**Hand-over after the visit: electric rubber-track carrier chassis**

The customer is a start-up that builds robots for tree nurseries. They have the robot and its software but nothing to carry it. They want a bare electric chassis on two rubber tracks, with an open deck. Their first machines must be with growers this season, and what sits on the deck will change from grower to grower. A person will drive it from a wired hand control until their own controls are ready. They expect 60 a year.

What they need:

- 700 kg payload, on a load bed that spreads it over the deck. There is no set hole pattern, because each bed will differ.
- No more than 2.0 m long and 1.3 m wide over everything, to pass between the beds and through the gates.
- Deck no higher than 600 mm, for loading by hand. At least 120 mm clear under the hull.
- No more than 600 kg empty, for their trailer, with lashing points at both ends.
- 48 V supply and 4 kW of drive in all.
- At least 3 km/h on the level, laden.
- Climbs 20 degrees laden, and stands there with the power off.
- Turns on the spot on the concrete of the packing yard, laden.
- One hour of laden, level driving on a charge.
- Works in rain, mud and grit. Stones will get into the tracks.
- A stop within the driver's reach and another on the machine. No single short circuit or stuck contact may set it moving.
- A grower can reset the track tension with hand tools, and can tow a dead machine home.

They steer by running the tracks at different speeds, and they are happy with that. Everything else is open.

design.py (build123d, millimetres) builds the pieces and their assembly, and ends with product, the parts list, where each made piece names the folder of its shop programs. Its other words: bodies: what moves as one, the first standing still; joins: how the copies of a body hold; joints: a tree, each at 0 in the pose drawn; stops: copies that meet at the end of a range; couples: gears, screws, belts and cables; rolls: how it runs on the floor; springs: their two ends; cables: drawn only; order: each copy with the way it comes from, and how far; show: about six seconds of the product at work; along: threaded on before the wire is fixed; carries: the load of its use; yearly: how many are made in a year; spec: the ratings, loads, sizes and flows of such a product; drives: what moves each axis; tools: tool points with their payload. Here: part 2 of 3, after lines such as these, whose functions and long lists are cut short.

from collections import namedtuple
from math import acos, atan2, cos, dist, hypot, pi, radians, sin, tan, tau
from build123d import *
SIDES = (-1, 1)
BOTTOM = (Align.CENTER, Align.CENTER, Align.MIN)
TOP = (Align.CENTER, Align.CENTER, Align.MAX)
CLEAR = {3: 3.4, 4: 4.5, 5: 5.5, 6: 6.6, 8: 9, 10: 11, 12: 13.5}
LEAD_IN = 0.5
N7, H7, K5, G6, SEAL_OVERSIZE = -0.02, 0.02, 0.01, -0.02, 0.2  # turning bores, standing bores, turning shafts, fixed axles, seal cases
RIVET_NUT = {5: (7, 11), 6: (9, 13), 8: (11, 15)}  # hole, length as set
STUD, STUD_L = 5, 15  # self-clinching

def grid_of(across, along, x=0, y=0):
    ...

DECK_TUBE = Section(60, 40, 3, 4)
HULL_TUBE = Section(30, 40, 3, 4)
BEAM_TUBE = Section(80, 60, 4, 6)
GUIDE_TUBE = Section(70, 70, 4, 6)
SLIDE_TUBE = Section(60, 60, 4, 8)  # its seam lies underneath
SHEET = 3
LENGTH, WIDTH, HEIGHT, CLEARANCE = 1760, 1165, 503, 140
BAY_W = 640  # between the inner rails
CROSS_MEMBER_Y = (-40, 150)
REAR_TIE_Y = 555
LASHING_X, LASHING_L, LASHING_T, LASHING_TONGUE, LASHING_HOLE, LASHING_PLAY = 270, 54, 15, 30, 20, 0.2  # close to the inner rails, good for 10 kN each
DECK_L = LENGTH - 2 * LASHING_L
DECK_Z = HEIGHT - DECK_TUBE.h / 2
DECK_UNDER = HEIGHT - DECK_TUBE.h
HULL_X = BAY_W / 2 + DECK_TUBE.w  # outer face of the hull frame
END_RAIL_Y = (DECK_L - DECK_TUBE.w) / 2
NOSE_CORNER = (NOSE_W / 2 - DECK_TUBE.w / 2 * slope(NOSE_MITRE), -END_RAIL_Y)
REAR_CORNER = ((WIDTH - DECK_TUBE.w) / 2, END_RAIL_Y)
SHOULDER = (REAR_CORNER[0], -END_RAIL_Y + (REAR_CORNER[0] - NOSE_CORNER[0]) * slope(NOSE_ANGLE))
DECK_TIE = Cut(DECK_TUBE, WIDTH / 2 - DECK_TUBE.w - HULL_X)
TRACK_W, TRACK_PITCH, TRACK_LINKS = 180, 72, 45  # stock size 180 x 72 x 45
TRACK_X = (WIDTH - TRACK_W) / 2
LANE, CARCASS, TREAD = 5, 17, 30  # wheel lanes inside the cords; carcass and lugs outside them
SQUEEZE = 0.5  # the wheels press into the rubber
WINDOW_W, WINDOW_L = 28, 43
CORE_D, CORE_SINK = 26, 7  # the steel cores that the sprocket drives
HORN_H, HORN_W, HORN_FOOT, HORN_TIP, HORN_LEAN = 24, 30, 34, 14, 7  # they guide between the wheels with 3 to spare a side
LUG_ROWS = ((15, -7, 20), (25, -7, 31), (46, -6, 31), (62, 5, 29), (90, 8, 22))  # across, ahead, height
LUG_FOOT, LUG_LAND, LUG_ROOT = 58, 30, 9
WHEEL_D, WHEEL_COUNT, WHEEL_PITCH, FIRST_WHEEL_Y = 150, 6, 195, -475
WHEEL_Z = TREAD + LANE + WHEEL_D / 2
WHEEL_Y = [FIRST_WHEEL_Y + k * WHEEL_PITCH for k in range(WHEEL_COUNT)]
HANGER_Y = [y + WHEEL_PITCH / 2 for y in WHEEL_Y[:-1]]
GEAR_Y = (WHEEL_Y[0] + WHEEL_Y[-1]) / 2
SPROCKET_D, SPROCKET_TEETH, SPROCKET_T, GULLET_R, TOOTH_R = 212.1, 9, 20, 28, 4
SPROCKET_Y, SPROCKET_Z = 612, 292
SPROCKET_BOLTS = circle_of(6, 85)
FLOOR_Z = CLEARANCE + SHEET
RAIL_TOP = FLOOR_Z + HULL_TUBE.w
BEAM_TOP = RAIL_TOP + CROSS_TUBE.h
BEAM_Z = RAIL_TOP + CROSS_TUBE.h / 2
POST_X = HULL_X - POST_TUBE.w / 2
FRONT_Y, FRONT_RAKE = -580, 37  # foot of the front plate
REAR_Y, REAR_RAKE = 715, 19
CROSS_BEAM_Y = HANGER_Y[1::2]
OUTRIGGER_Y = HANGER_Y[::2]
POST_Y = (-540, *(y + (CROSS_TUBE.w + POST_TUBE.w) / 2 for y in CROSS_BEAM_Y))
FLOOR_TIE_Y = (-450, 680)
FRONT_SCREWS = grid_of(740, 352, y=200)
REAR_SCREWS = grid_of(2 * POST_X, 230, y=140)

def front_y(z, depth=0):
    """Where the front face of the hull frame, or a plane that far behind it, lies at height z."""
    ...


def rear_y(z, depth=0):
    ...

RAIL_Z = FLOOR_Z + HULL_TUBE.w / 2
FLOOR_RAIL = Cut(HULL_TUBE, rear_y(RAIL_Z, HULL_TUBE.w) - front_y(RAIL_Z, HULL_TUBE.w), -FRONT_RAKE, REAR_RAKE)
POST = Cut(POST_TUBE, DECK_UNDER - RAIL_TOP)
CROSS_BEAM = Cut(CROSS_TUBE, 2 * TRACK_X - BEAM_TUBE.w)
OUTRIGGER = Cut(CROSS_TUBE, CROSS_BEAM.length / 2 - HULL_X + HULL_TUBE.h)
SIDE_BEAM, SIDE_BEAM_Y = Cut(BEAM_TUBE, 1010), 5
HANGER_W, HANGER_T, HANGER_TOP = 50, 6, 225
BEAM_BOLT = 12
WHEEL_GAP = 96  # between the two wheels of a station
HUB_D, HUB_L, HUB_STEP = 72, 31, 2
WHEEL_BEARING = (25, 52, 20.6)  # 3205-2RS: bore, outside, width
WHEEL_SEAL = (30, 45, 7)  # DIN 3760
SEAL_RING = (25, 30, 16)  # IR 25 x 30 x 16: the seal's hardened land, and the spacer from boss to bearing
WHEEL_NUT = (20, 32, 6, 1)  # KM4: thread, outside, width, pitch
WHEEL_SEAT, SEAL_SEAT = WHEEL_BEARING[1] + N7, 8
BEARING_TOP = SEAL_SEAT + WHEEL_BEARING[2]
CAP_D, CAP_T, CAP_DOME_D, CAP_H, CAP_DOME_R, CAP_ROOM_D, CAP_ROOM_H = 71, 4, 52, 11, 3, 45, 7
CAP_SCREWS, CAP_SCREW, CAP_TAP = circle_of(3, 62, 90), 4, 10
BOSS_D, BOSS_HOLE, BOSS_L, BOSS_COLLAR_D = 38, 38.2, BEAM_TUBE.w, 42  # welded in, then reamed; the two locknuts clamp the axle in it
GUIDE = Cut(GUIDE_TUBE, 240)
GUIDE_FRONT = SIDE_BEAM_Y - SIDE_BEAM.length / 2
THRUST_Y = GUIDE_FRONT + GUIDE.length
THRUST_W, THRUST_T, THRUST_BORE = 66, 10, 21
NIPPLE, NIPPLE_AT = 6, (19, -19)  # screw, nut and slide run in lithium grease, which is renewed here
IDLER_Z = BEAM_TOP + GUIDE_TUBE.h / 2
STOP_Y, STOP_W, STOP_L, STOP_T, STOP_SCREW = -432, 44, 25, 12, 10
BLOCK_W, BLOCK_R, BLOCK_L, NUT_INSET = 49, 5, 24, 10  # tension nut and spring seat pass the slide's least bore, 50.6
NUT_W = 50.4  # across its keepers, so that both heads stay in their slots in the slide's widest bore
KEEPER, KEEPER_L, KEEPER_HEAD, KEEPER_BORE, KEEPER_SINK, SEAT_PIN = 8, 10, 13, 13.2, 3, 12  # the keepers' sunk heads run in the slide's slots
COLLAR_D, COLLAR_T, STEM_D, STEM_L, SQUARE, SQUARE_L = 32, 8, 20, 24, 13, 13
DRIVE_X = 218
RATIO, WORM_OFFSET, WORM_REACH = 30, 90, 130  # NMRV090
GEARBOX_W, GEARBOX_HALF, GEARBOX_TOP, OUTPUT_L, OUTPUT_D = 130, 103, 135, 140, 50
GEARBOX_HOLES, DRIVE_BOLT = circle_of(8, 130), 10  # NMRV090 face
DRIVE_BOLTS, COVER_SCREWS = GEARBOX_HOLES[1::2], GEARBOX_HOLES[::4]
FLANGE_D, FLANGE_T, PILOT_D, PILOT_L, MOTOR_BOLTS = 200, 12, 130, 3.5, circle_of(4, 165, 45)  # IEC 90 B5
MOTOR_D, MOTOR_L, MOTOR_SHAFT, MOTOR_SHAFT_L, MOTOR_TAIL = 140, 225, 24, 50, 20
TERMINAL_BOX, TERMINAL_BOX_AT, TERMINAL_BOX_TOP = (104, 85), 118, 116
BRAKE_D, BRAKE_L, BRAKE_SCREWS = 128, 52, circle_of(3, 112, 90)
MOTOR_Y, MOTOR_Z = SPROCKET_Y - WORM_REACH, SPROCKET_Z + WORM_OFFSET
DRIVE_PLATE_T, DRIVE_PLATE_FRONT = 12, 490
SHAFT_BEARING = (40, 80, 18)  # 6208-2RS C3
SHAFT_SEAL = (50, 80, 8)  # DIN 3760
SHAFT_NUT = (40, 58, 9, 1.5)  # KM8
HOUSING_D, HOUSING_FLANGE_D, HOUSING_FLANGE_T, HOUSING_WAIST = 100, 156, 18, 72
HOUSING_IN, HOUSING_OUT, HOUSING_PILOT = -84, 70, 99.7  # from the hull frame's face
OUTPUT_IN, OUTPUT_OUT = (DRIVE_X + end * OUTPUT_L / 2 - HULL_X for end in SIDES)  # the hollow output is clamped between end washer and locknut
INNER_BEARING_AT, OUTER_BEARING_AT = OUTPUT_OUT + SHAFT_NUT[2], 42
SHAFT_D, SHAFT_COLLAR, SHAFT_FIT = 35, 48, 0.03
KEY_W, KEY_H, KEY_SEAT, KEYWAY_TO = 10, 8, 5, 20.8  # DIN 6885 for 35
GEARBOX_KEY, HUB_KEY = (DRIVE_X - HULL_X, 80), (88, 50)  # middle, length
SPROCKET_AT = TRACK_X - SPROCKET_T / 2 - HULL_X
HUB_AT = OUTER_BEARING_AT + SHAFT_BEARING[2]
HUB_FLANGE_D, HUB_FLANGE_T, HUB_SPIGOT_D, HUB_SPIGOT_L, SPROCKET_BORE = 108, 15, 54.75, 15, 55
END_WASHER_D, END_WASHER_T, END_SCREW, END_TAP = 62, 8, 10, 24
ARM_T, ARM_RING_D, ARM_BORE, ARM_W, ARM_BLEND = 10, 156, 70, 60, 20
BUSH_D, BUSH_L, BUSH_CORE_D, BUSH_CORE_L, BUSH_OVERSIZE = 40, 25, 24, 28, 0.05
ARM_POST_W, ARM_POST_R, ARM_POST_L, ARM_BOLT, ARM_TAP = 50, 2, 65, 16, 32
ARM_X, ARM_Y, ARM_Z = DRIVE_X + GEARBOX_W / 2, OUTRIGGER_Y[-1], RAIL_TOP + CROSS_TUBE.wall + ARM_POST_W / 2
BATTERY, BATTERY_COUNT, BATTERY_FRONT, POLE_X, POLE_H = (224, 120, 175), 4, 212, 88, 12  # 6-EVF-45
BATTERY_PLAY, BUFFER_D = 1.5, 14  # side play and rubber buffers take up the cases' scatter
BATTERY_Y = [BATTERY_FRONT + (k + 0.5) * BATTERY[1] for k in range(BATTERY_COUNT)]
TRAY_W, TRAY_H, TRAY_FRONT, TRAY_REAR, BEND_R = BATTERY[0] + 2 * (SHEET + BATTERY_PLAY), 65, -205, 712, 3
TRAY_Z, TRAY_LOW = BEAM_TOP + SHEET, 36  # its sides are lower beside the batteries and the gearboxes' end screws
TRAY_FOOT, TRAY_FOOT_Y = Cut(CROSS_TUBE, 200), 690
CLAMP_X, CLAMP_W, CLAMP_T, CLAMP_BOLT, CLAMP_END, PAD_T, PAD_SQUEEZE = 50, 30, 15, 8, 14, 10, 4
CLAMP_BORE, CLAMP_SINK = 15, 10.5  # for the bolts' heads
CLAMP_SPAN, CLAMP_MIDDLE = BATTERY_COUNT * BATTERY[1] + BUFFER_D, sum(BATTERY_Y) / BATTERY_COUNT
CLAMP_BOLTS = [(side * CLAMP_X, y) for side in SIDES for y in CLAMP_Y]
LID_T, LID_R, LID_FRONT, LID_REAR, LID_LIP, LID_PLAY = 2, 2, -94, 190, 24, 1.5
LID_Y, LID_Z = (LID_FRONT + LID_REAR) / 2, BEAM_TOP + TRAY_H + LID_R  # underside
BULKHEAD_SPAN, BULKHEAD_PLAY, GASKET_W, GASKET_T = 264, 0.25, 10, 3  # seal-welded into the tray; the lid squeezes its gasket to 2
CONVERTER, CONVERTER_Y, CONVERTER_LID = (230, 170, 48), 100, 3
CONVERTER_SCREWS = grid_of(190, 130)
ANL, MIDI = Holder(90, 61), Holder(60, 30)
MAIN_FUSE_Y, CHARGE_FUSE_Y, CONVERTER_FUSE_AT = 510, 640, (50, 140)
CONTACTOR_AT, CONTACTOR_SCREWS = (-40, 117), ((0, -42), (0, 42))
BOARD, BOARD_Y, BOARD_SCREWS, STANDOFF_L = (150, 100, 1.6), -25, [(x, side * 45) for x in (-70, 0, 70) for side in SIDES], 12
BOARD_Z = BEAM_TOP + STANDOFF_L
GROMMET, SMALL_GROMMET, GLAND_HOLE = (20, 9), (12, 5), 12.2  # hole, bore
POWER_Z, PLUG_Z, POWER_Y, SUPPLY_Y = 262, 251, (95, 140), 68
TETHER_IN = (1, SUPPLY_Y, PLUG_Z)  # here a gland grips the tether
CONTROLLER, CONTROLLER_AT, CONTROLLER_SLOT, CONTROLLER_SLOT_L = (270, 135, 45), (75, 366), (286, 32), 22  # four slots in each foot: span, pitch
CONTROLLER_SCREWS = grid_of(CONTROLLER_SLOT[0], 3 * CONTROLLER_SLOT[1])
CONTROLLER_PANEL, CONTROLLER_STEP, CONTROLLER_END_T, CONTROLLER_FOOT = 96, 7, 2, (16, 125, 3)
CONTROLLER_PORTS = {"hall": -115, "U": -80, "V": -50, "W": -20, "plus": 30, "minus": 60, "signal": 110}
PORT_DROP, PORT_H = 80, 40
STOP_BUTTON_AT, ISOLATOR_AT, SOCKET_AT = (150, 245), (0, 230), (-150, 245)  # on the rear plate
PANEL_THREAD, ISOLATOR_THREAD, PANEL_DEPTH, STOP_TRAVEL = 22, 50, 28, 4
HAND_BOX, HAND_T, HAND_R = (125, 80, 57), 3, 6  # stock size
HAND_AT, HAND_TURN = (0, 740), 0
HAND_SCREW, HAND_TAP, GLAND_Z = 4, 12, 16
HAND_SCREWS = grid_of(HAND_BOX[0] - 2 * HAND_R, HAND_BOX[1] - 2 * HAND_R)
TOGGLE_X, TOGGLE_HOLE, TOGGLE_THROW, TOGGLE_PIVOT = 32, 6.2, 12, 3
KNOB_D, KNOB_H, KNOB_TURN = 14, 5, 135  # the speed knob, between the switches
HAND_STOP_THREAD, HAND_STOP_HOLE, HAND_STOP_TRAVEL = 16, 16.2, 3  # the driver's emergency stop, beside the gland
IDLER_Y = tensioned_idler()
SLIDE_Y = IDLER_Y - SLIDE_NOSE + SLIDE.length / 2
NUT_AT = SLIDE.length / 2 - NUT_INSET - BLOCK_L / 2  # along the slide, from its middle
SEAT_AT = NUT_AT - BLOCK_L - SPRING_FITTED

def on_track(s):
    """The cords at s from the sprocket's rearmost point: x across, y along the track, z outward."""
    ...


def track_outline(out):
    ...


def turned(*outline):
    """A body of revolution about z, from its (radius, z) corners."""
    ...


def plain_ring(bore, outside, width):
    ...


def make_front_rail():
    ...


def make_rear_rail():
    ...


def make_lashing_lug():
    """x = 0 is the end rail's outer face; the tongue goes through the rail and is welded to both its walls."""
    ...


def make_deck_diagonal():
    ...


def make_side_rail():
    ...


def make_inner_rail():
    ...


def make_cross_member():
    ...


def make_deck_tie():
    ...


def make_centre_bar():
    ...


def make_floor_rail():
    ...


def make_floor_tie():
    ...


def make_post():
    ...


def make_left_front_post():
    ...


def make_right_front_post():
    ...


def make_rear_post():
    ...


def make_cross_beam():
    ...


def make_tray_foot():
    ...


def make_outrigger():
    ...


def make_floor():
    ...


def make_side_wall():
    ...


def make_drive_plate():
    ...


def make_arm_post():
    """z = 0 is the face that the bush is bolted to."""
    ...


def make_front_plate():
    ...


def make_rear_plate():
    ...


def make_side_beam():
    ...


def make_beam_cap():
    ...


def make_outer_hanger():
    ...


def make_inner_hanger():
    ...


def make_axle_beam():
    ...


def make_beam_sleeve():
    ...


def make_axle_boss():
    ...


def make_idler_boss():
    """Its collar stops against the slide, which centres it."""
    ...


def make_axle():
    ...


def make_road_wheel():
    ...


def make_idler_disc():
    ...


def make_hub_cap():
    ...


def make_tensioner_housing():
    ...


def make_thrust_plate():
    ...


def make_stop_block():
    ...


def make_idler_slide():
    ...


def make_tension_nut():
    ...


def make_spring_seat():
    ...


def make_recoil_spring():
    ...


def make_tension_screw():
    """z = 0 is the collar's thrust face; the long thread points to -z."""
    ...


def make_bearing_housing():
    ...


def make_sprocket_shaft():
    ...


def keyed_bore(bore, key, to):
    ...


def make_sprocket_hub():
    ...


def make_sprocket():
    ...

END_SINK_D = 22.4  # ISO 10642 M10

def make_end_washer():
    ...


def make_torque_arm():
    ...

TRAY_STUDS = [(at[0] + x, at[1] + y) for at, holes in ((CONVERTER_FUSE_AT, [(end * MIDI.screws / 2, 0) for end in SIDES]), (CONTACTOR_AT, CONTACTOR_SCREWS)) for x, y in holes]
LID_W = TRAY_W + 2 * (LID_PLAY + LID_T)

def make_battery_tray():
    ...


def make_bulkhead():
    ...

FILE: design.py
def make_lid_gasket():
    """A frame of foam strip, as thick as it is before the lid is closed."""
    width, length = LID_W - 2 * (LID_T + LID_R), LID_REAR - LID_FRONT - 4 * (LID_T + LID_R)
    with BuildPart() as part:
        with BuildSketch():
            Rectangle(width, length)
            Rectangle(width - 2 * GASKET_W, length - 2 * GASKET_W, mode=Mode.SUBTRACT)
        extrude(amount=-GASKET_T)
    return part.part


CLAMP_TAPS = [(y - CLAMP_MIDDLE + end * holder.screws / 2, 0) for y, holder in ((MAIN_FUSE_Y, ANL), (CHARGE_FUSE_Y, MIDI)) for end in SIDES]


def make_battery_clamp():
    with BuildPart() as part:
        Box(CLAMP_SPAN + 2 * CLAMP_END, CLAMP_W, CLAMP_T, align=BOTTOM)
        with Locations(*((end * CLAMP_SPAN / 2, 0, CLAMP_T) for end in SIDES)):
            CounterBoreHole(CLEAR[CLAMP_BOLT] / 2, CLAMP_BORE / 2, CLAMP_SINK)
        with Locations(*CLAMP_TAPS):
            Hole(5 / 2)
    return part.part


def make_clamp_pad():
    with BuildPart() as part:
        Box(BATTERY_COUNT * BATTERY[1], CLAMP_W, PAD_T, align=TOP)
    return part.part


def make_interlock_board():
    with BuildPart() as part:
        Box(*BOARD, align=BOTTOM)
        with Locations(*BOARD_SCREWS):
            Hole(3.2 / 2)
    return part.part


# ---------------------------------------------------------------- bought: the hand control's sealed case, drilled here
HAND_WALL_H = HAND_BOX[2] - HAND_T

def make_hand_box():
    """The lid's screws go into a pillar at each corner."""
    with BuildPart() as part:
        with BuildSketch():
            RectangleRounded(*HAND_BOX[:2], HAND_R)
        extrude(amount=HAND_WALL_H)
        with BuildSketch(Plane.XY.offset(HAND_T)):
            Rectangle(HAND_BOX[0] - 2 * HAND_T, HAND_BOX[1] - 2 * HAND_T)
            with Locations(*HAND_SCREWS):
                Circle(HAND_R, mode=Mode.SUBTRACT)
        extrude(amount=HAND_WALL_H, mode=Mode.SUBTRACT)
        with Locations(*((x, y, HAND_WALL_H) for x, y in HAND_SCREWS)):
            Cylinder(HAND_SCREW / 2, HAND_TAP, align=TOP, mode=Mode.SUBTRACT)
        with BuildSketch(Plane.XZ):
            with Locations((0, GLAND_Z)):
                Circle(GLAND_HOLE / 2)
            with Locations((-TOGGLE_X, GLAND_Z)):
                Circle(HAND_STOP_HOLE / 2)
        extrude(amount=-HAND_BOX[1], mode=Mode.SUBTRACT)
    return part.part


def make_hand_box_lid():
    """With its gasket, which lies in a groove."""
    with BuildPart() as part:
        with BuildSketch():
            RectangleRounded(*HAND_BOX[:2], HAND_R)
            with Locations(*HAND_SCREWS):
                Circle(CLEAR[HAND_SCREW] / 2, mode=Mode.SUBTRACT)
            with GridLocations(TOGGLE_X, 0, 3, 1):
                Circle(TOGGLE_HOLE / 2, mode=Mode.SUBTRACT)
        extrude(amount=HAND_T)
    return part.part


# ---------------------------------------------------------------- bought: track
def tread_lug(side):
    with BuildPart() as part:
        for across, ahead, height in LUG_ROWS:
            with BuildSketch(Plane.YZ.offset(side * across)):
                Polygon((ahead - LUG_FOOT / 2, LUG_ROOT), (ahead + LUG_FOOT / 2, LUG_ROOT), (ahead + LUG_LAND / 2, height), (ahead - LUG_LAND / 2, height), align=None)
        loft(ruled=True)
    return part.part


def track_core():
    """A drive bar between two guide horns."""
    with BuildPart() as part:
        with Locations((0, 0, -CORE_SINK)):
            Cylinder(CORE_D / 2, WINDOW_W + HORN_W, rotation=(0, 90, 0))
        with BuildSketch(*(Plane.YZ.offset(side * (WINDOW_W / 2 + 1 + HORN_W / 2)) for side in SIDES)):
            Polygon((-HORN_FOOT / 2, 0), (-HORN_FOOT / 2, -LANE - HORN_H / 3), (-HORN_TIP / 2, -LANE - HORN_H), (HORN_TIP / 2, -LANE - HORN_H), (HORN_FOOT / 2, -LANE - HORN_H / 3), (HORN_FOOT / 2, 0), align=None)
        extrude(amount=HORN_W / 2, both=True)
        flank = WINDOW_W / 2 + 1 + HORN_W
        with BuildSketch(Plane.XZ):
            Polygon((-flank, CARCASS), (-flank, -LANE), (HORN_LEAN - flank, -LANE - HORN_H), (flank - HORN_LEAN, -LANE - HORN_H), (flank, -LANE), (flank, CARCASS), align=None)
        extrude(amount=HORN_FOOT, both=True, mode=Mode.INTERSECT)
    return part.part


def make_track():
    def links(phase):
        return Locations(*(on_track((k + phase) * TRACK_PITCH) for k in range(TRACK_LINKS)))

    with BuildPart() as part:
        extrude(track_outline(CARCASS), amount=TRACK_W / 2, both=True)
        extrude(track_outline(-LANE - SQUEEZE), amount=TRACK_W / 2, both=True, mode=Mode.SUBTRACT)
        with links(0.5):
            Box(WINDOW_W, WINDOW_L, 2 * TREAD, mode=Mode.SUBTRACT)
        with links(0):
            add(track_core())
        for side in SIDES:
            with links(side / 4):
                add(tread_lug(side))
        extrude(track_outline(TREAD), amount=TRACK_W, both=True, mode=Mode.INTERSECT)
    return part.part


WORM_D, WORM_WHEEL_D, WORM_JOURNAL, WORM_END, GEARBOX_TAP = 40, 139, 40, 92, 18
RUN = 0.1  # across a bearing inside a bought unit


def make_gearbox():
    """About the output, z along it; the worm lies along x at y = WORM_OFFSET, its flange toward -x."""
    worm_axis = Plane((0, WORM_OFFSET, 0), (0, 1, 0), (-1, 0, 0))
    with BuildPart() as part:
        with BuildSketch():
            with Locations((0, (GEARBOX_TOP - GEARBOX_HALF) / 2)):
                RectangleRounded(2 * GEARBOX_HALF, GEARBOX_TOP + GEARBOX_HALF, 30)
        extrude(amount=GEARBOX_W / 2 - 12, both=True)
        Cylinder(80, GEARBOX_W)
        with Locations(worm_axis):
            add(turned((0, 60), (45, 60), (45, GEARBOX_HALF), (70, WORM_REACH - FLANGE_T), (FLANGE_D / 2, WORM_REACH - FLANGE_T), (FLANGE_D / 2, WORM_REACH),
                       (PILOT_D / 2, WORM_REACH), (PILOT_D / 2, WORM_REACH - 5), (0, WORM_REACH - 5)))
            add(turned((0, -WORM_END - RUN), (WORM_JOURNAL / 2 + RUN / 2, -WORM_END - RUN), (WORM_JOURNAL / 2 + RUN / 2, -70), (32, -70), (32, 70), (WORM_JOURNAL / 2 + RUN / 2, 70),
                       (WORM_JOURNAL / 2 + RUN / 2, WORM_REACH), (0, WORM_REACH)), mode=Mode.SUBTRACT)
            with Locations(*((x, y, WORM_REACH) for x, y in MOTOR_BOLTS)):
                Cylinder(10 / 2, FLANGE_T, align=TOP, mode=Mode.SUBTRACT)
        Cylinder(90, 80 + RUN, mode=Mode.SUBTRACT)
        Hole(OUTPUT_D / 2 + RUN / 2)
        for side in SIDES:
            with Locations(*((x, y, side * (GEARBOX_W - GEARBOX_TAP) / 2) for x, y in GEARBOX_HOLES)):
                Cylinder(DRIVE_BOLT / 2, GEARBOX_TAP, mode=Mode.SUBTRACT)
    return part.part


COVER_T, COVER_H = 3, 18


def make_gearbox_cover():
    """It closes the hollow output's free end, over the end washer."""
    with BuildPart() as part:
        add(turned((42, 0), (80, 0), (80, COVER_T), (45, COVER_T), (43, COVER_H), (0, COVER_H), (0, COVER_H - COVER_T), (40, COVER_H - COVER_T)))
        with Locations(*COVER_SCREWS):
            Hole(CLEAR[DRIVE_BOLT] / 2)
    return part.part


def make_arm_bush():
    """Two steel sleeves with rubber bonded between them; z = 0 is its middle."""
    bore, core, r = ARM_BOLT / 2 + RUN, BUSH_CORE_D / 2, (BUSH_D + BUSH_OVERSIZE) / 2
    end = [(r, BUSH_L / 2 - LEAD_IN), (r - LEAD_IN, BUSH_L / 2), (r - 2, BUSH_L / 2), (r - 3, BUSH_L / 2 - 2), (core + 1, BUSH_L / 2 - 2), (core, BUSH_L / 2), (core, BUSH_CORE_L / 2), (bore, BUSH_CORE_L / 2)]
    return turned(*((r, -z) for r, z in reversed(end)), *end)


def make_worm_wheel():
    with BuildPart() as part:
        Cylinder(OUTPUT_D / 2, OUTPUT_L)
        Cylinder(32, 80)
        Cylinder(WORM_WHEEL_D / 2, 32)
        extrude(keyed_bore(SHAFT_D, KEY_W, KEYWAY_TO), amount=OUTPUT_L, both=True, mode=Mode.SUBTRACT)
    return part.part


def make_worm():
    """z = 0 is the motor flange's face, and the motor lies toward +z."""
    with BuildPart() as part:
        add(turned((0, -WORM_REACH - WORM_END), (WORM_D / 2, -WORM_REACH - WORM_END), (WORM_D / 2, -WORM_REACH + 64), (28, -WORM_REACH + 64), (28, -WORM_REACH + 70 - RUN),
                   (WORM_D / 2, -WORM_REACH + 70 - RUN), (WORM_D / 2, -6), (0, -6)))
        extrude(keyed_bore(MOTOR_SHAFT, 8, 15.3), amount=-MOTOR_SHAFT_L - 2, mode=Mode.SUBTRACT)
    return part.part


MOTOR_GLAND_X, MOTOR_GLAND_Y = {"U": -33, "V": -11, "W": 11, "hall": 33}, 95
MOTOR_GLAND_END = TERMINAL_BOX_AT + TERMINAL_BOX[1] / 2 + 10


def make_motor():
    """Frame and stator; the terminal box stands toward +y."""
    with BuildPart() as part:
        add(turned((0, -PILOT_L), (PILOT_D / 2, -PILOT_L), (PILOT_D / 2, 0), (FLANGE_D / 2, 0), (FLANGE_D / 2, FLANGE_T), (MOTOR_D / 2 - 6, FLANGE_T), (MOTOR_D / 2 - 6, MOTOR_L), (0, MOTOR_L)))
        with BuildSketch(Plane.XY.offset(40)):
            with PolarLocations(MOTOR_D / 2 - 4, 24, start_angle=7.5):
                Rectangle(8, 5)
        extrude(amount=MOTOR_L - 55)
        with BuildSketch(Plane((0, TERMINAL_BOX_TOP, TERMINAL_BOX_AT), (1, 0, 0), (0, -1, 0))):
            RectangleRounded(TERMINAL_BOX[0] - 4, TERMINAL_BOX[1] - 4, 6)
        extrude(amount=TERMINAL_BOX_TOP - 48)
        with Locations(*((x, MOTOR_GLAND_Y, MOTOR_GLAND_END) for x in MOTOR_GLAND_X.values())):
            Cylinder(8, 14, align=TOP)
        with BuildSketch(Plane((0, TERMINAL_BOX_TOP, TERMINAL_BOX_AT), (1, 0, 0), (0, -1, 0))):
            Rectangle(*TERMINAL_BOX)
        extrude(amount=6, mode=Mode.SUBTRACT)
        add(turned((0, -PILOT_L), (MOTOR_SHAFT / 2 + RUN / 2, -PILOT_L), (MOTOR_SHAFT / 2 + RUN / 2, 25), (56, 25), (56, 50), (38.5, 50), (38.5, MOTOR_L - 50), (56, MOTOR_L - 50), (56, MOTOR_L - 25),
                   (MOTOR_TAIL / 2 + RUN / 2, MOTOR_L - 25), (MOTOR_TAIL / 2 + RUN / 2, MOTOR_L), (0, MOTOR_L)), mode=Mode.SUBTRACT)
        with Locations(*MOTOR_BOLTS):
            Cylinder(CLEAR[10] / 2, FLANGE_T, align=BOTTOM, mode=Mode.SUBTRACT)
        with Locations(*((x, y, MOTOR_L) for x, y in BRAKE_SCREWS)):
            Hole(6 / 2, 14)
    return part.part


def make_terminal_lid():
    """A raised panel on a rim, which has a screw at each corner."""
    top, screws = Plane((0, TERMINAL_BOX_TOP, TERMINAL_BOX_AT), (1, 0, 0), (0, -1, 0)), grid_of(TERMINAL_BOX[0] - 14, TERMINAL_BOX[1] - 14)
    with BuildPart() as part:
        with BuildSketch(top.offset(3)):
            RectangleRounded(*TERMINAL_BOX, 7)
        extrude(amount=3)
        with BuildSketch(top):
            Rectangle(TERMINAL_BOX[0] - 10, TERMINAL_BOX[1] - 10)
            with Locations(*screws):
                Circle(7, mode=Mode.SUBTRACT)
        extrude(amount=3)
        chamfer(part.edges().group_by(Axis.Y)[-1], 1)
        with Locations(*(top.location * Pos(x, y, 3) * Rot(180, 0, 0) for x, y in screws)):
            add(button_screw(4, 2))
    return part.part


def make_motor_rotor():
    with BuildPart() as part:
        add(turned((0, -MOTOR_SHAFT_L), (MOTOR_SHAFT / 2 - 1, -MOTOR_SHAFT_L), (MOTOR_SHAFT / 2, 1 - MOTOR_SHAFT_L), (MOTOR_SHAFT / 2, 25 + RUN), (16, 25 + RUN), (16, 50), (38, 50), (38, MOTOR_L - 50),
                   (16, MOTOR_L - 50), (16, MOTOR_L - 25 - RUN), (MOTOR_TAIL / 2, MOTOR_L - 25 - RUN), (MOTOR_TAIL / 2, MOTOR_L + 26), (0, MOTOR_L + 26)))
        with Locations((0, 0, 4 - MOTOR_SHAFT_L)):
            Box(15, 8, 36, align=(Align.MIN, Align.CENTER, Align.MIN))
        with Locations((0, 0, MOTOR_L + 3)):
            Box(12.5, 6, 20, align=(Align.MIN, Align.CENTER, Align.MIN))
    return part.part


def make_brake():
    with BuildPart() as part:
        add(turned((20, 0), (BRAKE_D / 2, 0), (BRAKE_D / 2, BRAKE_L - 2), (BRAKE_D / 2 - 2, BRAKE_L), (20, BRAKE_L), (20, 16 + RUN), (49, 16 + RUN), (49, 6 - RUN), (20, 6 - RUN)))
        with Locations(*BRAKE_SCREWS):
            Hole(CLEAR[6] / 2)
    return part.part


def make_brake_disc():
    with BuildPart() as part:
        add(turned((0, 2), (20 - RUN, 2), (20 - RUN, 6), (48, 6), (48, 16), (20 - RUN, 16), (20 - RUN, 24), (0, 24)))
        extrude(keyed_bore(MOTOR_TAIL, 6, 12.8), amount=24, mode=Mode.SUBTRACT)
    return part.part


# ---------------------------------------------------------------- bought: electrics
def make_battery():
    with BuildPart() as part:
        with BuildSketch():
            RectangleRounded(*BATTERY[:2], 5)
        extrude(amount=BATTERY[2])
        chamfer(part.edges().group_by(Axis.Z)[0], 3)
        with BuildSketch(Plane.XY.offset(BATTERY[2])):  # finger recesses of its handle
            with GridLocations(0, 40, 1, 2):
                RectangleRounded(64, 22, 5)
        extrude(amount=-18, mode=Mode.SUBTRACT)
        with Locations(*((side * POLE_X, 0, BATTERY[2]) for side in SIDES)):
            Cylinder(9, POLE_H, align=BOTTOM)
    return part.part


def make_controller():
    """An extruded case with a raised panel, between two screwed end plates with slotted feet. z stands off the wall; the terminals hang below."""
    length, height, depth = CONTROLLER
    shoulder, (foot, foot_w, foot_t) = depth - CONTROLLER_STEP, CONTROLLER_FOOT
    edge = [(height / 2, 0), (height / 2, shoulder - 4), (height / 2 - 4, shoulder), (CONTROLLER_PANEL / 2 + CONTROLLER_STEP, shoulder), (CONTROLLER_PANEL / 2, depth)]
    with BuildPart() as part:
        with BuildSketch(Plane.YZ):
            Polygon(*edge, *((-y, z) for y, z in reversed(edge)), align=None)
        extrude(amount=length / 2 - CONTROLLER_END_T, both=True)
        with BuildSketch(*(Plane.YZ.offset(end * (length - CONTROLLER_END_T) / 2) for end in SIDES)):
            RectangleRounded(height + 1, depth + 1, 4, align=(Align.CENTER, Align.MIN))
        extrude(amount=CONTROLLER_END_T / 2, both=True)
        with Locations(*(Plane((end * length / 2, y, z), z_dir=(end, 0, 0)) for end in SIDES for y, z in grid_of(height - 14, 14, y=shoulder - 14))):
            add(button_screw(4, 2))
        Box(length + 2 * foot, foot_w, foot_t, align=BOTTOM)
        with BuildSketch():
            with GridLocations(*CONTROLLER_SLOT, 2, 4):
                SlotOverall(CONTROLLER_SLOT_L, CLEAR[5], rotation=90)
        extrude(amount=foot_t, mode=Mode.SUBTRACT)
        with Locations((0, -PORT_DROP + 2, 0)):
            Box(length - 2 * CONTROLLER_END_T, 24, PORT_H - 10, align=BOTTOM)
        with Locations(*((x, -PORT_DROP, 0) for x in CONTROLLER_PORTS.values())):
            Cylinder(6, PORT_H, align=BOTTOM)
    return part.part


def make_converter():
    with BuildPart() as part:
        with BuildSketch():
            RectangleRounded(*CONVERTER[:2], 3)
        extrude(amount=CONVERTER[2])
        with Locations(*CONVERTER_SCREWS):
            Cylinder(5 / 2, 10, align=BOTTOM, mode=Mode.SUBTRACT)
        with Locations(*((side * CONVERTER[0] / 2, 20, CONVERTER[2] / 2) for side in SIDES)):
            Box(12, 30, 14)
    return part.part


def make_converter_lid():
    with BuildPart() as part:
        with BuildSketch():
            RectangleRounded(*CONVERTER[:2], 3)
        extrude(amount=CONVERTER_LID)
        chamfer(part.edges().group_by(Axis.Z)[-1], 1)
    return part.part


FOOT_T, LUG_Z = 4, POWER_Z - TRAY_Z
STUD_TOP = LUG_Z + 6


def fuse_holder(holder):
    with BuildPart() as part:
        Box(holder.screws + 14, 28, FOOT_T, align=BOTTOM)
        Box(holder.screws - 14, 28, 18, align=BOTTOM)
        with Locations((0, 0, 18)):
            Box(holder.studs - 18, 20, 10, align=BOTTOM)
        with GridLocations(holder.studs, 0, 2, 1):
            Cylinder(4, STUD_TOP, align=BOTTOM)
        with GridLocations(holder.screws, 0, 2, 1):
            Hole(CLEAR[5] / 2)
    return part.part


def make_contactor():
    with BuildPart() as part:
        Box(30, 96, FOOT_T, align=BOTTOM)
        Box(44, 70, 18, align=BOTTOM)
        Box(44, 24, 52, align=BOTTOM)
        with Locations(*((0, y - CONTACTOR_AT[1]) for y in POWER_Y)):
            Cylinder(4, STUD_TOP, align=BOTTOM)
        with Locations(*CONTACTOR_SCREWS):
            Hole(CLEAR[5] / 2)
    return part.part


def panel_part(thread, *front):
    """A switch or socket with a threaded barrel; z = 0 is the plate's outer face."""
    return turned((0, -PANEL_DEPTH), (thread / 2, -PANEL_DEPTH), (thread / 2, 0), *front)


def make_stop_button():
    return panel_part(PANEL_THREAD, (15, 0), (15, 8), (6 + RUN, 8), (6 + RUN, -8), (0, -8))


def make_stop_mushroom():
    return turned((0, STOP_TRAVEL - 8), (6, STOP_TRAVEL - 8), (6, 8 + STOP_TRAVEL), (20, 8 + STOP_TRAVEL), (20, 20), (14, 25), (0, 26))


def make_hand_stop():
    return panel_part(HAND_STOP_THREAD, (10, 0), (10, 4), (4 + RUN, 4), (4 + RUN, -8), (0, -8))


def make_hand_mushroom():
    return turned((0, HAND_STOP_TRAVEL - 8), (4, HAND_STOP_TRAVEL - 8), (4, 4 + HAND_STOP_TRAVEL), (12, 4 + HAND_STOP_TRAVEL), (12, 11), (8, 13.5), (0, 14))


def make_isolator():
    return panel_part(ISOLATOR_THREAD, (33, 0), (31, 8), (6 + RUN, 8), (6 + RUN, -4), (10 + RUN, -4), (10 + RUN, -8), (0, -8))


def make_isolator_knob():
    with BuildPart() as part:
        add(turned((0, RUN - 8), (10, RUN - 8), (10, -4 - RUN), (6, -4 - RUN), (6, 8 + RUN), (22, 8 + RUN), (20, 14), (0, 14)))
        with BuildSketch(Plane.XY.offset(14)):
            SlotOverall(40, 10)
        extrude(amount=14)
    return part.part


def make_charge_socket():
    """Two power contacts and the drive-inhibit contact lie deep in the holes of its keyed insert."""
    with BuildPart() as part:
        add(panel_part(PANEL_THREAD, (15, 0), (15, 4), (11, 4), (11, 14), (0, 14)))
        with Locations((0, 9, 14)):
            Box(2, 4, 10, align=TOP, mode=Mode.SUBTRACT)
        with Locations((0, 0, 14)):
            with PolarLocations(5, 3, start_angle=-90):
                Hole(1.5, 20)
    return part.part


def make_socket_cap():
    return turned((0, 14), (11, 14), (11, 4), (14, 4), (14, 15), (12, 17), (0, 17))


def grommet(hole, cable_d):
    bore, neck, lip = cable_d / 2, hole / 2, hole / 2 + 1.5
    return turned((bore, -2), (lip, -2), (lip, 0), (neck, 0), (neck, SHEET), (lip, SHEET), (lip, SHEET + 2), (bore, SHEET + 2))


def make_speed_pot():
    """Its track lies inside the knob; z = 0 is the lid's top."""
    return turned((0, -9), (3, -9), (3, 0), (KNOB_D / 2, 0), (KNOB_D / 2, 1), (3.5, 1), (3.5, 2), (5, 2), (5, 3.5), (0, 3.5))


def make_speed_knob():
    r = KNOB_D / 2
    with BuildPart() as part:
        add(turned((0, 3.5 + RUN), (5 + RUN, 3.5 + RUN), (5 + RUN, 2 - RUN), (3.5 + RUN, 2 - RUN), (3.5 + RUN, 1 + RUN), (r, 1 + RUN), (r, KNOB_H - LEAD_IN), (r - LEAD_IN, KNOB_H), (0, KNOB_H)))
        with PolarLocations(r + 0.5, 12):
            Cylinder(1, KNOB_H, align=BOTTOM, mode=Mode.SUBTRACT)
    return part.part


def make_toggle_switch():
    """z = 0 is the lid's underside."""
    with BuildPart() as part:
        Box(13, 13, 12, align=TOP)
        with Locations((0, 0, -12)):
            with GridLocations(5, 4.7, 2, 3):
                Box(2, 0.8, 4, align=TOP)
        Cylinder(3, 8, align=BOTTOM)
        with Locations((0, 0, HAND_T + TOGGLE_PIVOT)):
            Sphere(2.25, mode=Mode.SUBTRACT)
            Cone(1.4, 2.7, 4, align=BOTTOM, mode=Mode.SUBTRACT)
    return part.part


def make_toggle_lever():
    with BuildPart() as part:
        Sphere(2.2)
        Cone(1.1, 1.8, 16, align=BOTTOM)
        with Locations((0, 0, 16)):
            Sphere(1.9)
    return part.part


def make_gland():
    with BuildPart() as part:
        add(turned((2.6, -8), (6, -8), (6, 5.5), (8.4, 5.5), (8.4, 17), (6, 22), (2.6, 22)))
        with BuildSketch():
            RegularPolygon(7.5, 6, major_radius=False)
            Circle(2.6, mode=Mode.SUBTRACT)
        extrude(amount=3.5)
    return part.part


# ---------------------------------------------------------------- bought: bearings and fasteners
def raceway(bore, outside, width, play):
    """The inner ring's outside with its ball groove, from z = 0 up."""
    land, groove = bore / 2 + (outside - bore) * 0.16 + play, (outside - bore) * 0.06
    return (land, 1), (land, 0.25 * width + play), (land - groove, 0.4 * width + play), (land - groove, 0.6 * width - play), (land, 0.75 * width - play), (land, width - 1)


def inner_ring(bore, outside, width):
    r, race = bore / 2, raceway(bore, outside, width, 0)
    return turned((r, LEAD_IN), (r + LEAD_IN, 0), (race[0][0], 0), *race[1:-1], (race[0][0], width), (r + LEAD_IN, width), (r, width - LEAD_IN))


def outer_ring(bore, outside, width):
    """With its balls and seals, which stand back from the faces."""
    land, r = outside / 2 - (outside - bore) * 0.15, outside / 2
    return turned((land, 1), (land, 0), (r - LEAD_IN, 0), (r, LEAD_IN), (r, width - LEAD_IN), (r - LEAD_IN, width), (land, width), (land, width - 1), *raceway(bore, outside, width, RUN / 2)[::-1])


def lip_seal(bore, outside, width):
    r, big = bore / 2, (outside + SEAL_OVERSIZE) / 2
    return turned((r + 2, 0), (big, 0), (big, width), (big - 1.5, width), (big - 1.5, 1.5), (r + 2.5, 1.5), (r + 1.5, width - 1), (r, width - 1), (r, width - 2))


def locknut(thread, outside, width, pitch):
    with BuildPart() as part:
        add(turned((thread / 2, 0), (outside / 2 - 2, 0), (outside / 2, 1.5), (outside / 2, width), (thread / 2, width)))
        with PolarLocations(outside / 2, 4):
            Box(4, 4, width, align=BOTTOM, mode=Mode.SUBTRACT)
    return part.part


def make_key(length):
    with BuildPart() as part:
        with BuildSketch(Plane.YZ.offset(SHAFT_D / 2 - KEY_SEAT)):
            SlotOverall(length, KEY_W, rotation=90)
        extrude(amount=KEY_H)
    return part.part


HEXAGON = {6: (10, 4), 8: (13, 5.3), 10: (16, 6.4), 12: (18, 7.5), 16: (24, 10)}  # ISO 4017: across flats, head


def shank(d, length):
    return (0, -length), (d / 2 - 0.6, -length), (d / 2, 0.6 - length), (d / 2, 0)


def hexagon(flats, height):
    with BuildPart() as part:
        with BuildSketch():
            RegularPolygon(flats / 2, 6, major_radius=False)
        extrude(amount=height)
        edge = flats * 0.06
        add(turned((0, 0), (flats / 2, 0), (flats * 0.6, edge), (flats * 0.6, height - edge), (flats / 2, height), (0, height)), mode=Mode.INTERSECT)
    return part.part


def hex_bolt(d, length):
    with BuildPart() as part:
        add(hexagon(*HEXAGON[d]))
        add(turned(*shank(d, length), (0, 0)))
    return part.part


def hex_nut(d, flats, height, insert=0):
    with BuildPart() as part:
        add(hexagon(flats, height))
        if insert:
            add(turned((0, height), (flats * 0.47, height), (flats * 0.4, height + insert), (0, height + insert)))
        Hole(d / 2)
    return part.part


def socket_screw(outline, key, top, depth):
    with BuildPart() as part:
        add(turned(*outline, (0, top)))
        with BuildSketch(Plane.XY.offset(top)):
            RegularPolygon(key / 2, 6, major_radius=False)
        extrude(amount=-depth, mode=Mode.SUBTRACT)
    return part.part


def cap_screw(d, length):
    head, key = {6: (10, 5), 8: (13, 6), 10: (16, 8)}[d]
    return socket_screw((*shank(d, length), (head / 2, 0), (head / 2, 0.9 * d), (head / 2 - 0.1 * d, d)), key, d, 0.55 * d)


def button_screw(d, length):
    head, key = {3: (5.7, 2), 4: (7.6, 2.5), 5: (9.5, 3), 6: (10.5, 4), 10: (17.5, 6)}[d]
    return socket_screw((*shank(d, length), (head / 2, 0), (head / 2, 0.08 * d), (head * 0.42, 0.3 * d), (key * 0.65, 0.55 * d)), key, 0.55 * d, 0.35 * d)


def make_end_screw():
    return socket_screw((*shank(END_SCREW, 30)[:3], (END_SCREW / 2, (END_SCREW - END_SINK_D) / 2), (END_SINK_D / 2, 0)), 6, 0, 4.4)


def make_grease_nipple():
    with BuildPart() as part:
        add(hexagon(7, 3))
        add(turned(*shank(NIPPLE, 5.5), (2.5, 0), (2.5, 6), (3.25, 7.5), (3.25, 8.5), (2, 10.5), (0, 10.5)))
    return part.part


def make_stud():
    return turned((0, 0), (STUD / 2 + 0.14, 0), (STUD / 2 + 0.14, 2), (STUD / 2, 2.5), (STUD / 2, STUD_L - 0.6), (STUD / 2 - 0.6, STUD_L), (0, STUD_L))


RIVET_NUT_PLAIN = 5  # above its thread


def rivet_nut(d):
    """z = 0 is the wall's outer face."""
    hole, length = RIVET_NUT[d]
    return turned((d / 2, -length), (hole / 2, -length), (hole / 2, 0), (d / 2 + 0.2, 0), (d / 2 + 0.2, -RIVET_NUT_PLAIN), (d / 2, -RIVET_NUT_PLAIN))


def make_lid_nut():
    """A rivet nut with a closed end, and a seal under its flange."""
    (hole, length), r, thread_top = RIVET_NUT[5], 5 / 2, LID_PLAY - RIVET_NUT_PLAIN
    return turned((0, -length - 3), (hole / 2, -length - 3), (hole / 2, 0), (2 * r, 0), (2 * r, LID_PLAY), (r + 0.2, LID_PLAY), (r + 0.2, thread_top), (r, thread_top), (r, -length - 1.5), (0, -length - 1.5))


def make_seat_pin():
    with BuildPart() as part:
        r, length = SEAT_PIN / 2, SLIDE_TUBE.w
        add(turned((r - 2.5, 0), (r - 0.6, 0), (r, 2), (r, length - 2), (r - 0.6, length), (r - 2.5, length)))
        Box(1, r, length, align=(Align.CENTER, Align.MIN, Align.MIN), mode=Mode.SUBTRACT)
    return part.part


# ---------------------------------------------------------------- places
X, Y, Z = Vector(1, 0, 0), Vector(0, 1, 0), Vector(0, 0, 1)


def frame(origin, x_dir, z_dir):
    return Plane(origin, x_dir, z_dir).location


def outward(side, x, y, z):
    """On that side, z pointing out of the hull and x to the rear."""
    return frame((side * x, y, z), Y, X * side)


def upright(x, y, z):
    """A plate that stands lengthwise: its x to the rear, its y up."""
    return frame((x, y, z), Y, X)


def deck_run(a, b, side=1):
    return frame((side * (a[0] + b[0]) / 2, (a[1] + b[1]) / 2, DECK_Z), (side * (b[0] - a[0]), b[1] - a[1], 0), Z * side)


def at_holes(places, holes, z=0):
    return [place * Pos(x, y, z) for place in places for x, y in holes]


def shifted(places, by):
    return [place * by for place in places]


OVER = Rot(180, 0, 0)
MID_HULL = (FLOOR_Z + DECK_UNDER) / 2
FRONT_UP = Vector(0, -sin(radians(FRONT_RAKE)), cos(radians(FRONT_RAKE)))
REAR_UP = Vector(0, sin(radians(REAR_RAKE)), cos(radians(REAR_RAKE)))
FRONT_OUT, REAR_OUT = X.cross(FRONT_UP), REAR_UP.cross(X)
FRONT_FACE = frame((0, FRONT_Y, FLOOR_Z), X, FRONT_OUT)
REAR_FACE = frame((0, REAR_Y, FLOOR_Z), -X, REAR_OUT)
STOP_BUTTON, ISOLATOR, SOCKET = at_holes([REAR_FACE], (STOP_BUTTON_AT, ISOLATOR_AT, SOCKET_AT), SHEET)

STATIONS = [(side, y, WHEEL_Z) for side in SIDES for y in WHEEL_Y] + [(side, IDLER_Y, IDLER_Z) for side in SIDES]
HUBS = [frame((side * TRACK_X + way * WHEEL_GAP / 2, y, z), Y * way, X * way) for side, y, z in STATIONS for way in SIDES]
ROAD_HUBS = 4 * WHEEL_COUNT
HANGERS = [(side, y) for side in SIDES for y in HANGER_Y]
SLIDES = [frame((side * TRACK_X, SLIDE_Y, IDLER_Z), Y, Z) for side in SIDES]
SPRINGS = shifted(SLIDES, frame((SEAT_AT + BLOCK_L / 2, 0, 0), Y, X))
THRUSTS = [frame((side * TRACK_X, THRUST_Y, IDLER_Z), way, Y) for side, way in zip(SIDES, (Z, X))]  # each with its nipple outboard
SHAFTS = [outward(side, HULL_X, SPROCKET_Y, SPROCKET_Z) for side in SIDES]
ARM_EYES = [outward(side, ARM_X + ARM_T / 2, ARM_Y, ARM_Z) * OVER for side in SIDES]
MOTORS = [frame((side * DRIVE_X, MOTOR_Y, MOTOR_Z), X, -Y) for side in SIDES]
CONTROLLERS = [frame((side * HULL_X, *CONTROLLER_AT), -Y * side, -X * side) for side in SIDES]
LASHINGS = [frame((side * LASHING_X, end * DECK_L / 2, DECK_Z), Y * end, X) for end in SIDES for side in SIDES]
CONVERTER_PLACE = Pos(0, CONVERTER_Y, LID_Z + LID_T)
CONVERTER_FUSE, CONTACTOR_PLACE, BOARD_PLACE = Pos(*CONVERTER_FUSE_AT, TRAY_Z), Pos(*CONTACTOR_AT, TRAY_Z), Pos(0, BOARD_Y, BOARD_Z)
BATTERY_TOP = TRAY_Z + BATTERY[2]
CLAMP_Z = BATTERY_TOP + PAD_T - PAD_SQUEEZE
CLAMPS = [frame((side * CLAMP_X, CLAMP_MIDDLE, CLAMP_Z), Y, Z) for side in SIDES]
MAIN_FUSE, CHARGE_FUSE = (frame((CLAMP_X, y, CLAMP_Z + CLAMP_T), Y, Z) for y in (MAIN_FUSE_Y, CHARGE_FUSE_Y))
COVERS = shifted(SHAFTS, Pos(0, 0, DRIVE_X - GEARBOX_W / 2 - HULL_X) * OVER)
PLATE_FIXINGS = at_holes([FRONT_FACE], FRONT_SCREWS) + at_holes([REAR_FACE], REAR_SCREWS)
END_WASHERS = [shaft * end for shaft in SHAFTS for end in (Pos(0, 0, SPROCKET_AT + HUB_SPIGOT_L), Pos(0, 0, OUTPUT_IN) * OVER)]
TRAY_GLAND = outward(TETHER_IN[0], TRAY_W / 2, *TETHER_IN[1:])
HAND = Pos(*HAND_AT, HEIGHT) * Rot(0, 0, HAND_TURN)
HAND_BACK = HAND * frame((0, HAND_BOX[1] / 2, 0), -X, Y)
TOGGLES = [HAND * Pos(side * TOGGLE_X, 0, HAND_WALL_H) for side in SIDES]
SPEED_POT, HAND_STOP = HAND * Pos(0, 0, HAND_BOX[2]), HAND_BACK * Pos(TOGGLE_X, GLAND_Z)

if __name__ == "__main__":
    def copies(piece, places):
        return [place * piece for place in places]

    assembly = Compound(children=[
        Pos(0, 0, CLEARANCE) * make_floor(),  # Floor-1
        *copies(make_floor_rail(), [frame((s * POST_X, front_y(RAIL_Z, HULL_TUBE.w) + FLOOR_RAIL.length / 2, RAIL_Z), Y, X) for s in SIDES]),  # Floor rail
        *copies(make_floor_tie(), [frame((0, y, RAIL_Z), X, -Y) for y in FLOOR_TIE_Y]),  # Floor tie
        frame((-POST_X, front_y(MID_HULL, HULL_TUBE.w / 2), MID_HULL), FRONT_UP, -X) * make_left_front_post(),  # Left front post-1
        frame((POST_X, front_y(MID_HULL, HULL_TUBE.w / 2), MID_HULL), FRONT_UP, -X) * make_right_front_post(),  # Right front post-1
        *copies(make_rear_post(), [frame((s * POST_X, rear_y(MID_HULL, HULL_TUBE.w / 2), MID_HULL), REAR_UP, X) for s in SIDES]),  # Rear post
        *copies(make_post(), [frame((s * POST_X, y, RAIL_TOP + POST.length / 2), Z, X) for s in SIDES for y in POST_Y]),  # Post
        *copies(make_cross_beam(), [Pos(0, y, BEAM_Z) for y in CROSS_BEAM_Y]),  # Cross beam
        *copies(make_outrigger(), [Pos(s * (CROSS_BEAM.length - OUTRIGGER.length) / 2, y, BEAM_Z) for s in SIDES for y in OUTRIGGER_Y]),  # Outrigger
        Pos(0, TRAY_FOOT_Y, BEAM_Z) * make_tray_foot(),  # Tray foot-1
        *copies(make_drive_plate(), [upright(s * (HULL_X - DRIVE_PLATE_T / 2) - DRIVE_PLATE_T / 2, SPROCKET_Y, SPROCKET_Z) for s in SIDES]),  # Drive plate
        *copies(make_arm_post(), shifted(ARM_EYES, Pos(0, 0, -BUSH_CORE_L / 2))),  # Arm post
        *copies(make_side_wall(), [upright(s * (HULL_X + SHEET / 2) - SHEET / 2, 0, 0) for s in SIDES]),  # Side wall
        Pos(0, 0, BEAM_TOP) * make_battery_tray(),  # Battery tray-1
        *copies(make_bulkhead(), [frame((0, LID_Y + (end * BULKHEAD_SPAN + SHEET) / 2, TRAY_Z), X, -Y) for end in SIDES]),  # Bulkhead
        Pos(0, -END_RAIL_Y, DECK_Z) * make_front_rail(),  # Front rail-1
        frame((0, END_RAIL_Y, DECK_Z), -X, Z) * make_rear_rail(),  # Rear rail-1
        *copies(make_deck_diagonal(), [deck_run(NOSE_CORNER, SHOULDER, s) for s in SIDES]),  # Deck diagonal
        *copies(make_side_rail(), [deck_run(SHOULDER, REAR_CORNER, s) for s in SIDES]),  # Side rail
        *copies(make_inner_rail(), [frame((s * (BAY_W + DECK_TUBE.w) / 2, 0, DECK_Z), Y, Z) for s in SIDES]),  # Inner rail
        *copies(make_cross_member(), [Pos(0, y, DECK_Z) for y in CROSS_MEMBER_Y]),  # Cross member
        *copies(make_deck_tie(), [Pos(s * (HULL_X + DECK_TIE.length / 2), y, DECK_Z) for s in SIDES for y in (*CROSS_MEMBER_Y, REAR_TIE_Y)]),  # Deck tie
        frame((0, (CROSS_MEMBER_Y[1] + END_RAIL_Y) / 2, DECK_Z), Y, Z) * make_centre_bar(),  # Centre bar-1
        *copies(make_side_beam(), [frame((s * TRACK_X, SIDE_BEAM_Y, BEAM_Z), Y, Z) for s in SIDES]),  # Side beam
        *copies(make_beam_cap(), [frame((s * TRACK_X, SIDE_BEAM_Y + end * SIDE_BEAM.length / 2, BEAM_Z), X, Y * end) for s in SIDES for end in SIDES]),  # Beam cap
        *copies(make_outer_hanger(), [frame((s * (TRACK_X + BEAM_TUBE.w / 2), y, WHEEL_Z), Y * s, X * s) for s, y in HANGERS]),  # Outer hanger
        *copies(make_inner_hanger(), [frame((s * (TRACK_X - BEAM_TUBE.w / 2), y, WHEEL_Z), -Y * s, -X * s) for s, y in HANGERS]),  # Inner hanger
        *copies(make_tensioner_housing(), [frame((s * TRACK_X, GUIDE_FRONT + GUIDE.length / 2, IDLER_Z), Y, Z) for s in SIDES]),  # Tensioner housing
        *copies(make_thrust_plate(), THRUSTS),  # Thrust plate
        *copies(make_grease_nipple(), at_holes(THRUSTS, [NIPPLE_AT], THRUST_T)),  # Grease nipple
        *copies(make_stop_block(), [Pos(s * TRACK_X, STOP_Y, BEAM_TOP + GUIDE_TUBE.h) for s in SIDES]),  # Stop block
        FRONT_FACE * make_front_plate(),  # Front plate-1
        REAR_FACE * make_rear_plate(),  # Rear plate-1
        *copies(rivet_nut(6), PLATE_FIXINGS),  # Plate nut
        *copies(button_screw(6, 16), shifted(PLATE_FIXINGS, Pos(0, 0, SHEET))),  # Plate screw
        *copies(make_lashing_lug(), LASHINGS),  # Lashing lug
        *copies(make_axle_beam(), [frame((s * TRACK_X, GEAR_Y, WHEEL_Z), Y, Z) for s in SIDES]),  # Axle beam
        *copies(make_beam_sleeve(), [outward(s, TRACK_X - BEAM_TUBE.w / 2, y, WHEEL_Z) for s, y in HANGERS]),  # Beam sleeve
        *copies(hex_bolt(BEAM_BOLT, 110), [outward(s, TRACK_X + BEAM_TUBE.w / 2 + HANGER_T, y, WHEEL_Z) for s, y in HANGERS]),  # Beam bolt
        *copies(hex_nut(12, 18, 10.8, 3.6), [outward(s, TRACK_X - BEAM_TUBE.w / 2 - HANGER_T, y, WHEEL_Z) * OVER for s, y in HANGERS]),  # Beam nut
        *copies(make_axle_boss(), [outward(s, TRACK_X - BOSS_L / 2, y, z) for s, y, z in STATIONS[:-2]]),  # Axle boss
        *copies(make_idler_boss(), [outward(s, TRACK_X - BOSS_L / 2, y, z) for s, y, z in STATIONS[-2:]]),  # Idler boss
        *copies(make_axle(), [outward(s, TRACK_X, y, z) for s, y, z in STATIONS]),  # Axle
        *copies(plain_ring(*SEAL_RING), shifted(HUBS, Pos(0, 0, SEAL_SEAT - SEAL_RING[2]))),  # Seal ring
        *copies(make_road_wheel(), HUBS[:ROAD_HUBS]),  # Road wheel
        *copies(make_idler_disc(), HUBS[ROAD_HUBS:]),  # Idler disc
        *copies(lip_seal(*WHEEL_SEAL), HUBS),  # Wheel seal
        *copies(inner_ring(*WHEEL_BEARING), shifted(HUBS, Pos(0, 0, SEAL_SEAT))),  # Wheel bearing inner
        *copies(outer_ring(*WHEEL_BEARING), shifted(HUBS, Pos(0, 0, SEAL_SEAT))),  # Wheel bearing outer
        *copies(locknut(*WHEEL_NUT), shifted(HUBS, Pos(0, 0, BEARING_TOP))),  # Wheel nut
        *copies(make_hub_cap(), shifted(HUBS, Pos(0, 0, HUB_L))),  # Hub cap
        *copies(button_screw(CAP_SCREW, 12), at_holes(HUBS, CAP_SCREWS, HUB_L + CAP_T)),  # Cap screw
        *copies(make_idler_slide(), SLIDES),  # Idler slide
        *copies(make_spring_seat(), shifted(SLIDES, Pos(SEAT_AT, 0, 0))),  # Spring seat
        *copies(make_seat_pin(), shifted(SLIDES, frame((SEAT_AT, -SLIDE_TUBE.w / 2, 0), X, Y))),  # Seat pin
        *copies(make_recoil_spring(), SPRINGS),  # Recoil spring
        *copies(make_tension_nut(), shifted(SLIDES, Pos(NUT_AT, 0, 0))),  # Tension nut
        *copies(cap_screw(KEEPER, KEEPER_L), [p * frame((NUT_AT, s * (NUT_W / 2 - KEEPER_SINK), 0), X, Y * s) for p in SLIDES for s in SIDES]),  # Keeper screw
        *copies(make_tension_screw(), THRUSTS),  # Tension screw
        *copies(hex_nut(STEM_D, 30, 10), shifted(THRUSTS, Pos(0, 0, THRUST_T))),  # Tension locknut
        *copies(cap_screw(STOP_SCREW, 20), [Pos(s * TRACK_X, STOP_Y, BEAM_TOP + GUIDE_TUBE.h + STOP_T) for s in SIDES]),  # Stop screw
        *copies(make_bearing_housing(), SHAFTS),  # Bearing housing
        *copies(make_sprocket_shaft(), SHAFTS),  # Sprocket shaft
        *copies(inner_ring(*SHAFT_BEARING), [p * Pos(0, 0, z) for p in SHAFTS for z in (INNER_BEARING_AT, OUTER_BEARING_AT)]),  # Shaft bearing inner
        *copies(outer_ring(*SHAFT_BEARING), [p * Pos(0, 0, z) for p in SHAFTS for z in (INNER_BEARING_AT, OUTER_BEARING_AT)]),  # Shaft bearing outer
        *copies(locknut(*SHAFT_NUT), shifted(SHAFTS, Pos(0, 0, INNER_BEARING_AT) * OVER)),  # Shaft nut
        *copies(lip_seal(*SHAFT_SEAL), shifted(SHAFTS, Pos(0, 0, HOUSING_OUT) * OVER)),  # Shaft seal
        *copies(make_key(GEARBOX_KEY[1]), shifted(SHAFTS, Pos(0, 0, GEARBOX_KEY[0]))),  # Gearbox key
        *copies(make_key(HUB_KEY[1]), shifted(SHAFTS, Pos(0, 0, HUB_KEY[0]))),  # Hub key
        *copies(make_sprocket_hub(), shifted(SHAFTS, Pos(0, 0, HUB_AT))),  # Sprocket hub
        *copies(make_end_washer(), END_WASHERS),  # End washer
        *copies(make_end_screw(), shifted(END_WASHERS, Pos(0, 0, END_WASHER_T))),  # End screw
        *copies(make_sprocket(), shifted(SHAFTS, Pos(0, 0, SPROCKET_AT))),  # Sprocket
        *copies(hex_bolt(10, 35), at_holes(SHAFTS, SPROCKET_BOLTS, SPROCKET_AT + SPROCKET_T)),  # Sprocket bolt
        *copies(cap_screw(DRIVE_BOLT, 30), at_holes(SHAFTS, DRIVE_BOLTS, HOUSING_FLANGE_T)),  # Drive bolt
        *copies(make_gearbox(), [upright(s * DRIVE_X, SPROCKET_Y, SPROCKET_Z) for s in SIDES]),  # Gearbox
        *copies(make_gearbox_cover(), COVERS),  # Gearbox cover
        *copies(button_screw(DRIVE_BOLT, 16), at_holes(COVERS, COVER_SCREWS, COVER_T)),  # Cover screw
        *copies(make_torque_arm(), [upright(s * (ARM_X + ARM_T / 2) - ARM_T / 2, SPROCKET_Y, SPROCKET_Z) for s in SIDES]),  # Torque arm
        *copies(hex_bolt(DRIVE_BOLT, 25), at_holes(SHAFTS, DRIVE_BOLTS, ARM_X + ARM_T - HULL_X)),  # Arm screw
        *copies(make_arm_bush(), ARM_EYES),  # Arm bush
        *copies(hex_bolt(ARM_BOLT, 55), shifted(ARM_EYES, Pos(0, 0, BUSH_CORE_L / 2))),  # Arm bolt
        *copies(make_worm_wheel(), shifted(SHAFTS, Pos(0, 0, DRIVE_X - HULL_X))),  # Worm wheel
        *copies(make_worm(), MOTORS),  # Worm
        *copies(make_motor(), MOTORS),  # Motor
        *copies(make_terminal_lid(), MOTORS),  # Terminal lid
        *copies(make_motor_rotor(), MOTORS),  # Motor rotor
        *copies(cap_screw(10, 25), at_holes(MOTORS, MOTOR_BOLTS, FLANGE_T)),  # Motor bolt
        *copies(make_brake(), shifted(MOTORS, Pos(0, 0, MOTOR_L))),  # Brake
        *copies(make_brake_disc(), shifted(MOTORS, Pos(0, 0, MOTOR_L))),  # Brake disc
        *copies(cap_screw(6, 60), at_holes(MOTORS, BRAKE_SCREWS, MOTOR_L + BRAKE_L)),  # Brake screw
        *copies(make_track(), [Pos(s * TRACK_X, 0, 0) for s in SIDES]),  # Track
        *copies(make_battery(), [Pos(0, y, TRAY_Z) * Rot(0, 0, 180 * k) for k, y in enumerate(BATTERY_Y)]),  # Battery
        *copies(make_battery_clamp(), CLAMPS),  # Battery clamp
        *copies(make_clamp_pad(), CLAMPS),  # Clamp pad
        *copies(plain_ring(CLAMP_BOLT, BUFFER_D, CLAMP_Z - TRAY_Z), [Pos(x, y, TRAY_Z) for x, y in CLAMP_BOLTS]),  # Bolt buffer
        *copies(rivet_nut(CLAMP_BOLT), [Pos(x, y, BEAM_TOP) for x, y in CLAMP_BOLTS]),  # Clamp nut
        *copies(cap_screw(CLAMP_BOLT, 200), [Pos(x, y, CLAMP_Z + CLAMP_T - CLAMP_SINK) for x, y in CLAMP_BOLTS]),  # Clamp bolt
        MAIN_FUSE * fuse_holder(ANL),  # Main fuse-1
        *copies(fuse_holder(MIDI), [CHARGE_FUSE, CONVERTER_FUSE]),  # Branch fuse
        *copies(button_screw(5, 10), at_holes(CLAMPS[1:], CLAMP_TAPS, CLAMP_T + FOOT_T)),  # Fuse screw
        *copies(make_controller(), CONTROLLERS),  # Controller
        CONTACTOR_PLACE * make_contactor(),  # Contactor-1
        *copies(make_stud(), at_holes(CONTROLLERS, CONTROLLER_SCREWS, -SHEET) + [Pos(x, y, BEAM_TOP) for x, y in TRAY_STUDS]),  # Stud
        *copies(hex_nut(STUD, 8, 4.7, 1.5), at_holes(CONTROLLERS, CONTROLLER_SCREWS, 3) + [Pos(x, y, TRAY_Z + FOOT_T) for x, y in TRAY_STUDS]),  # Stud nut
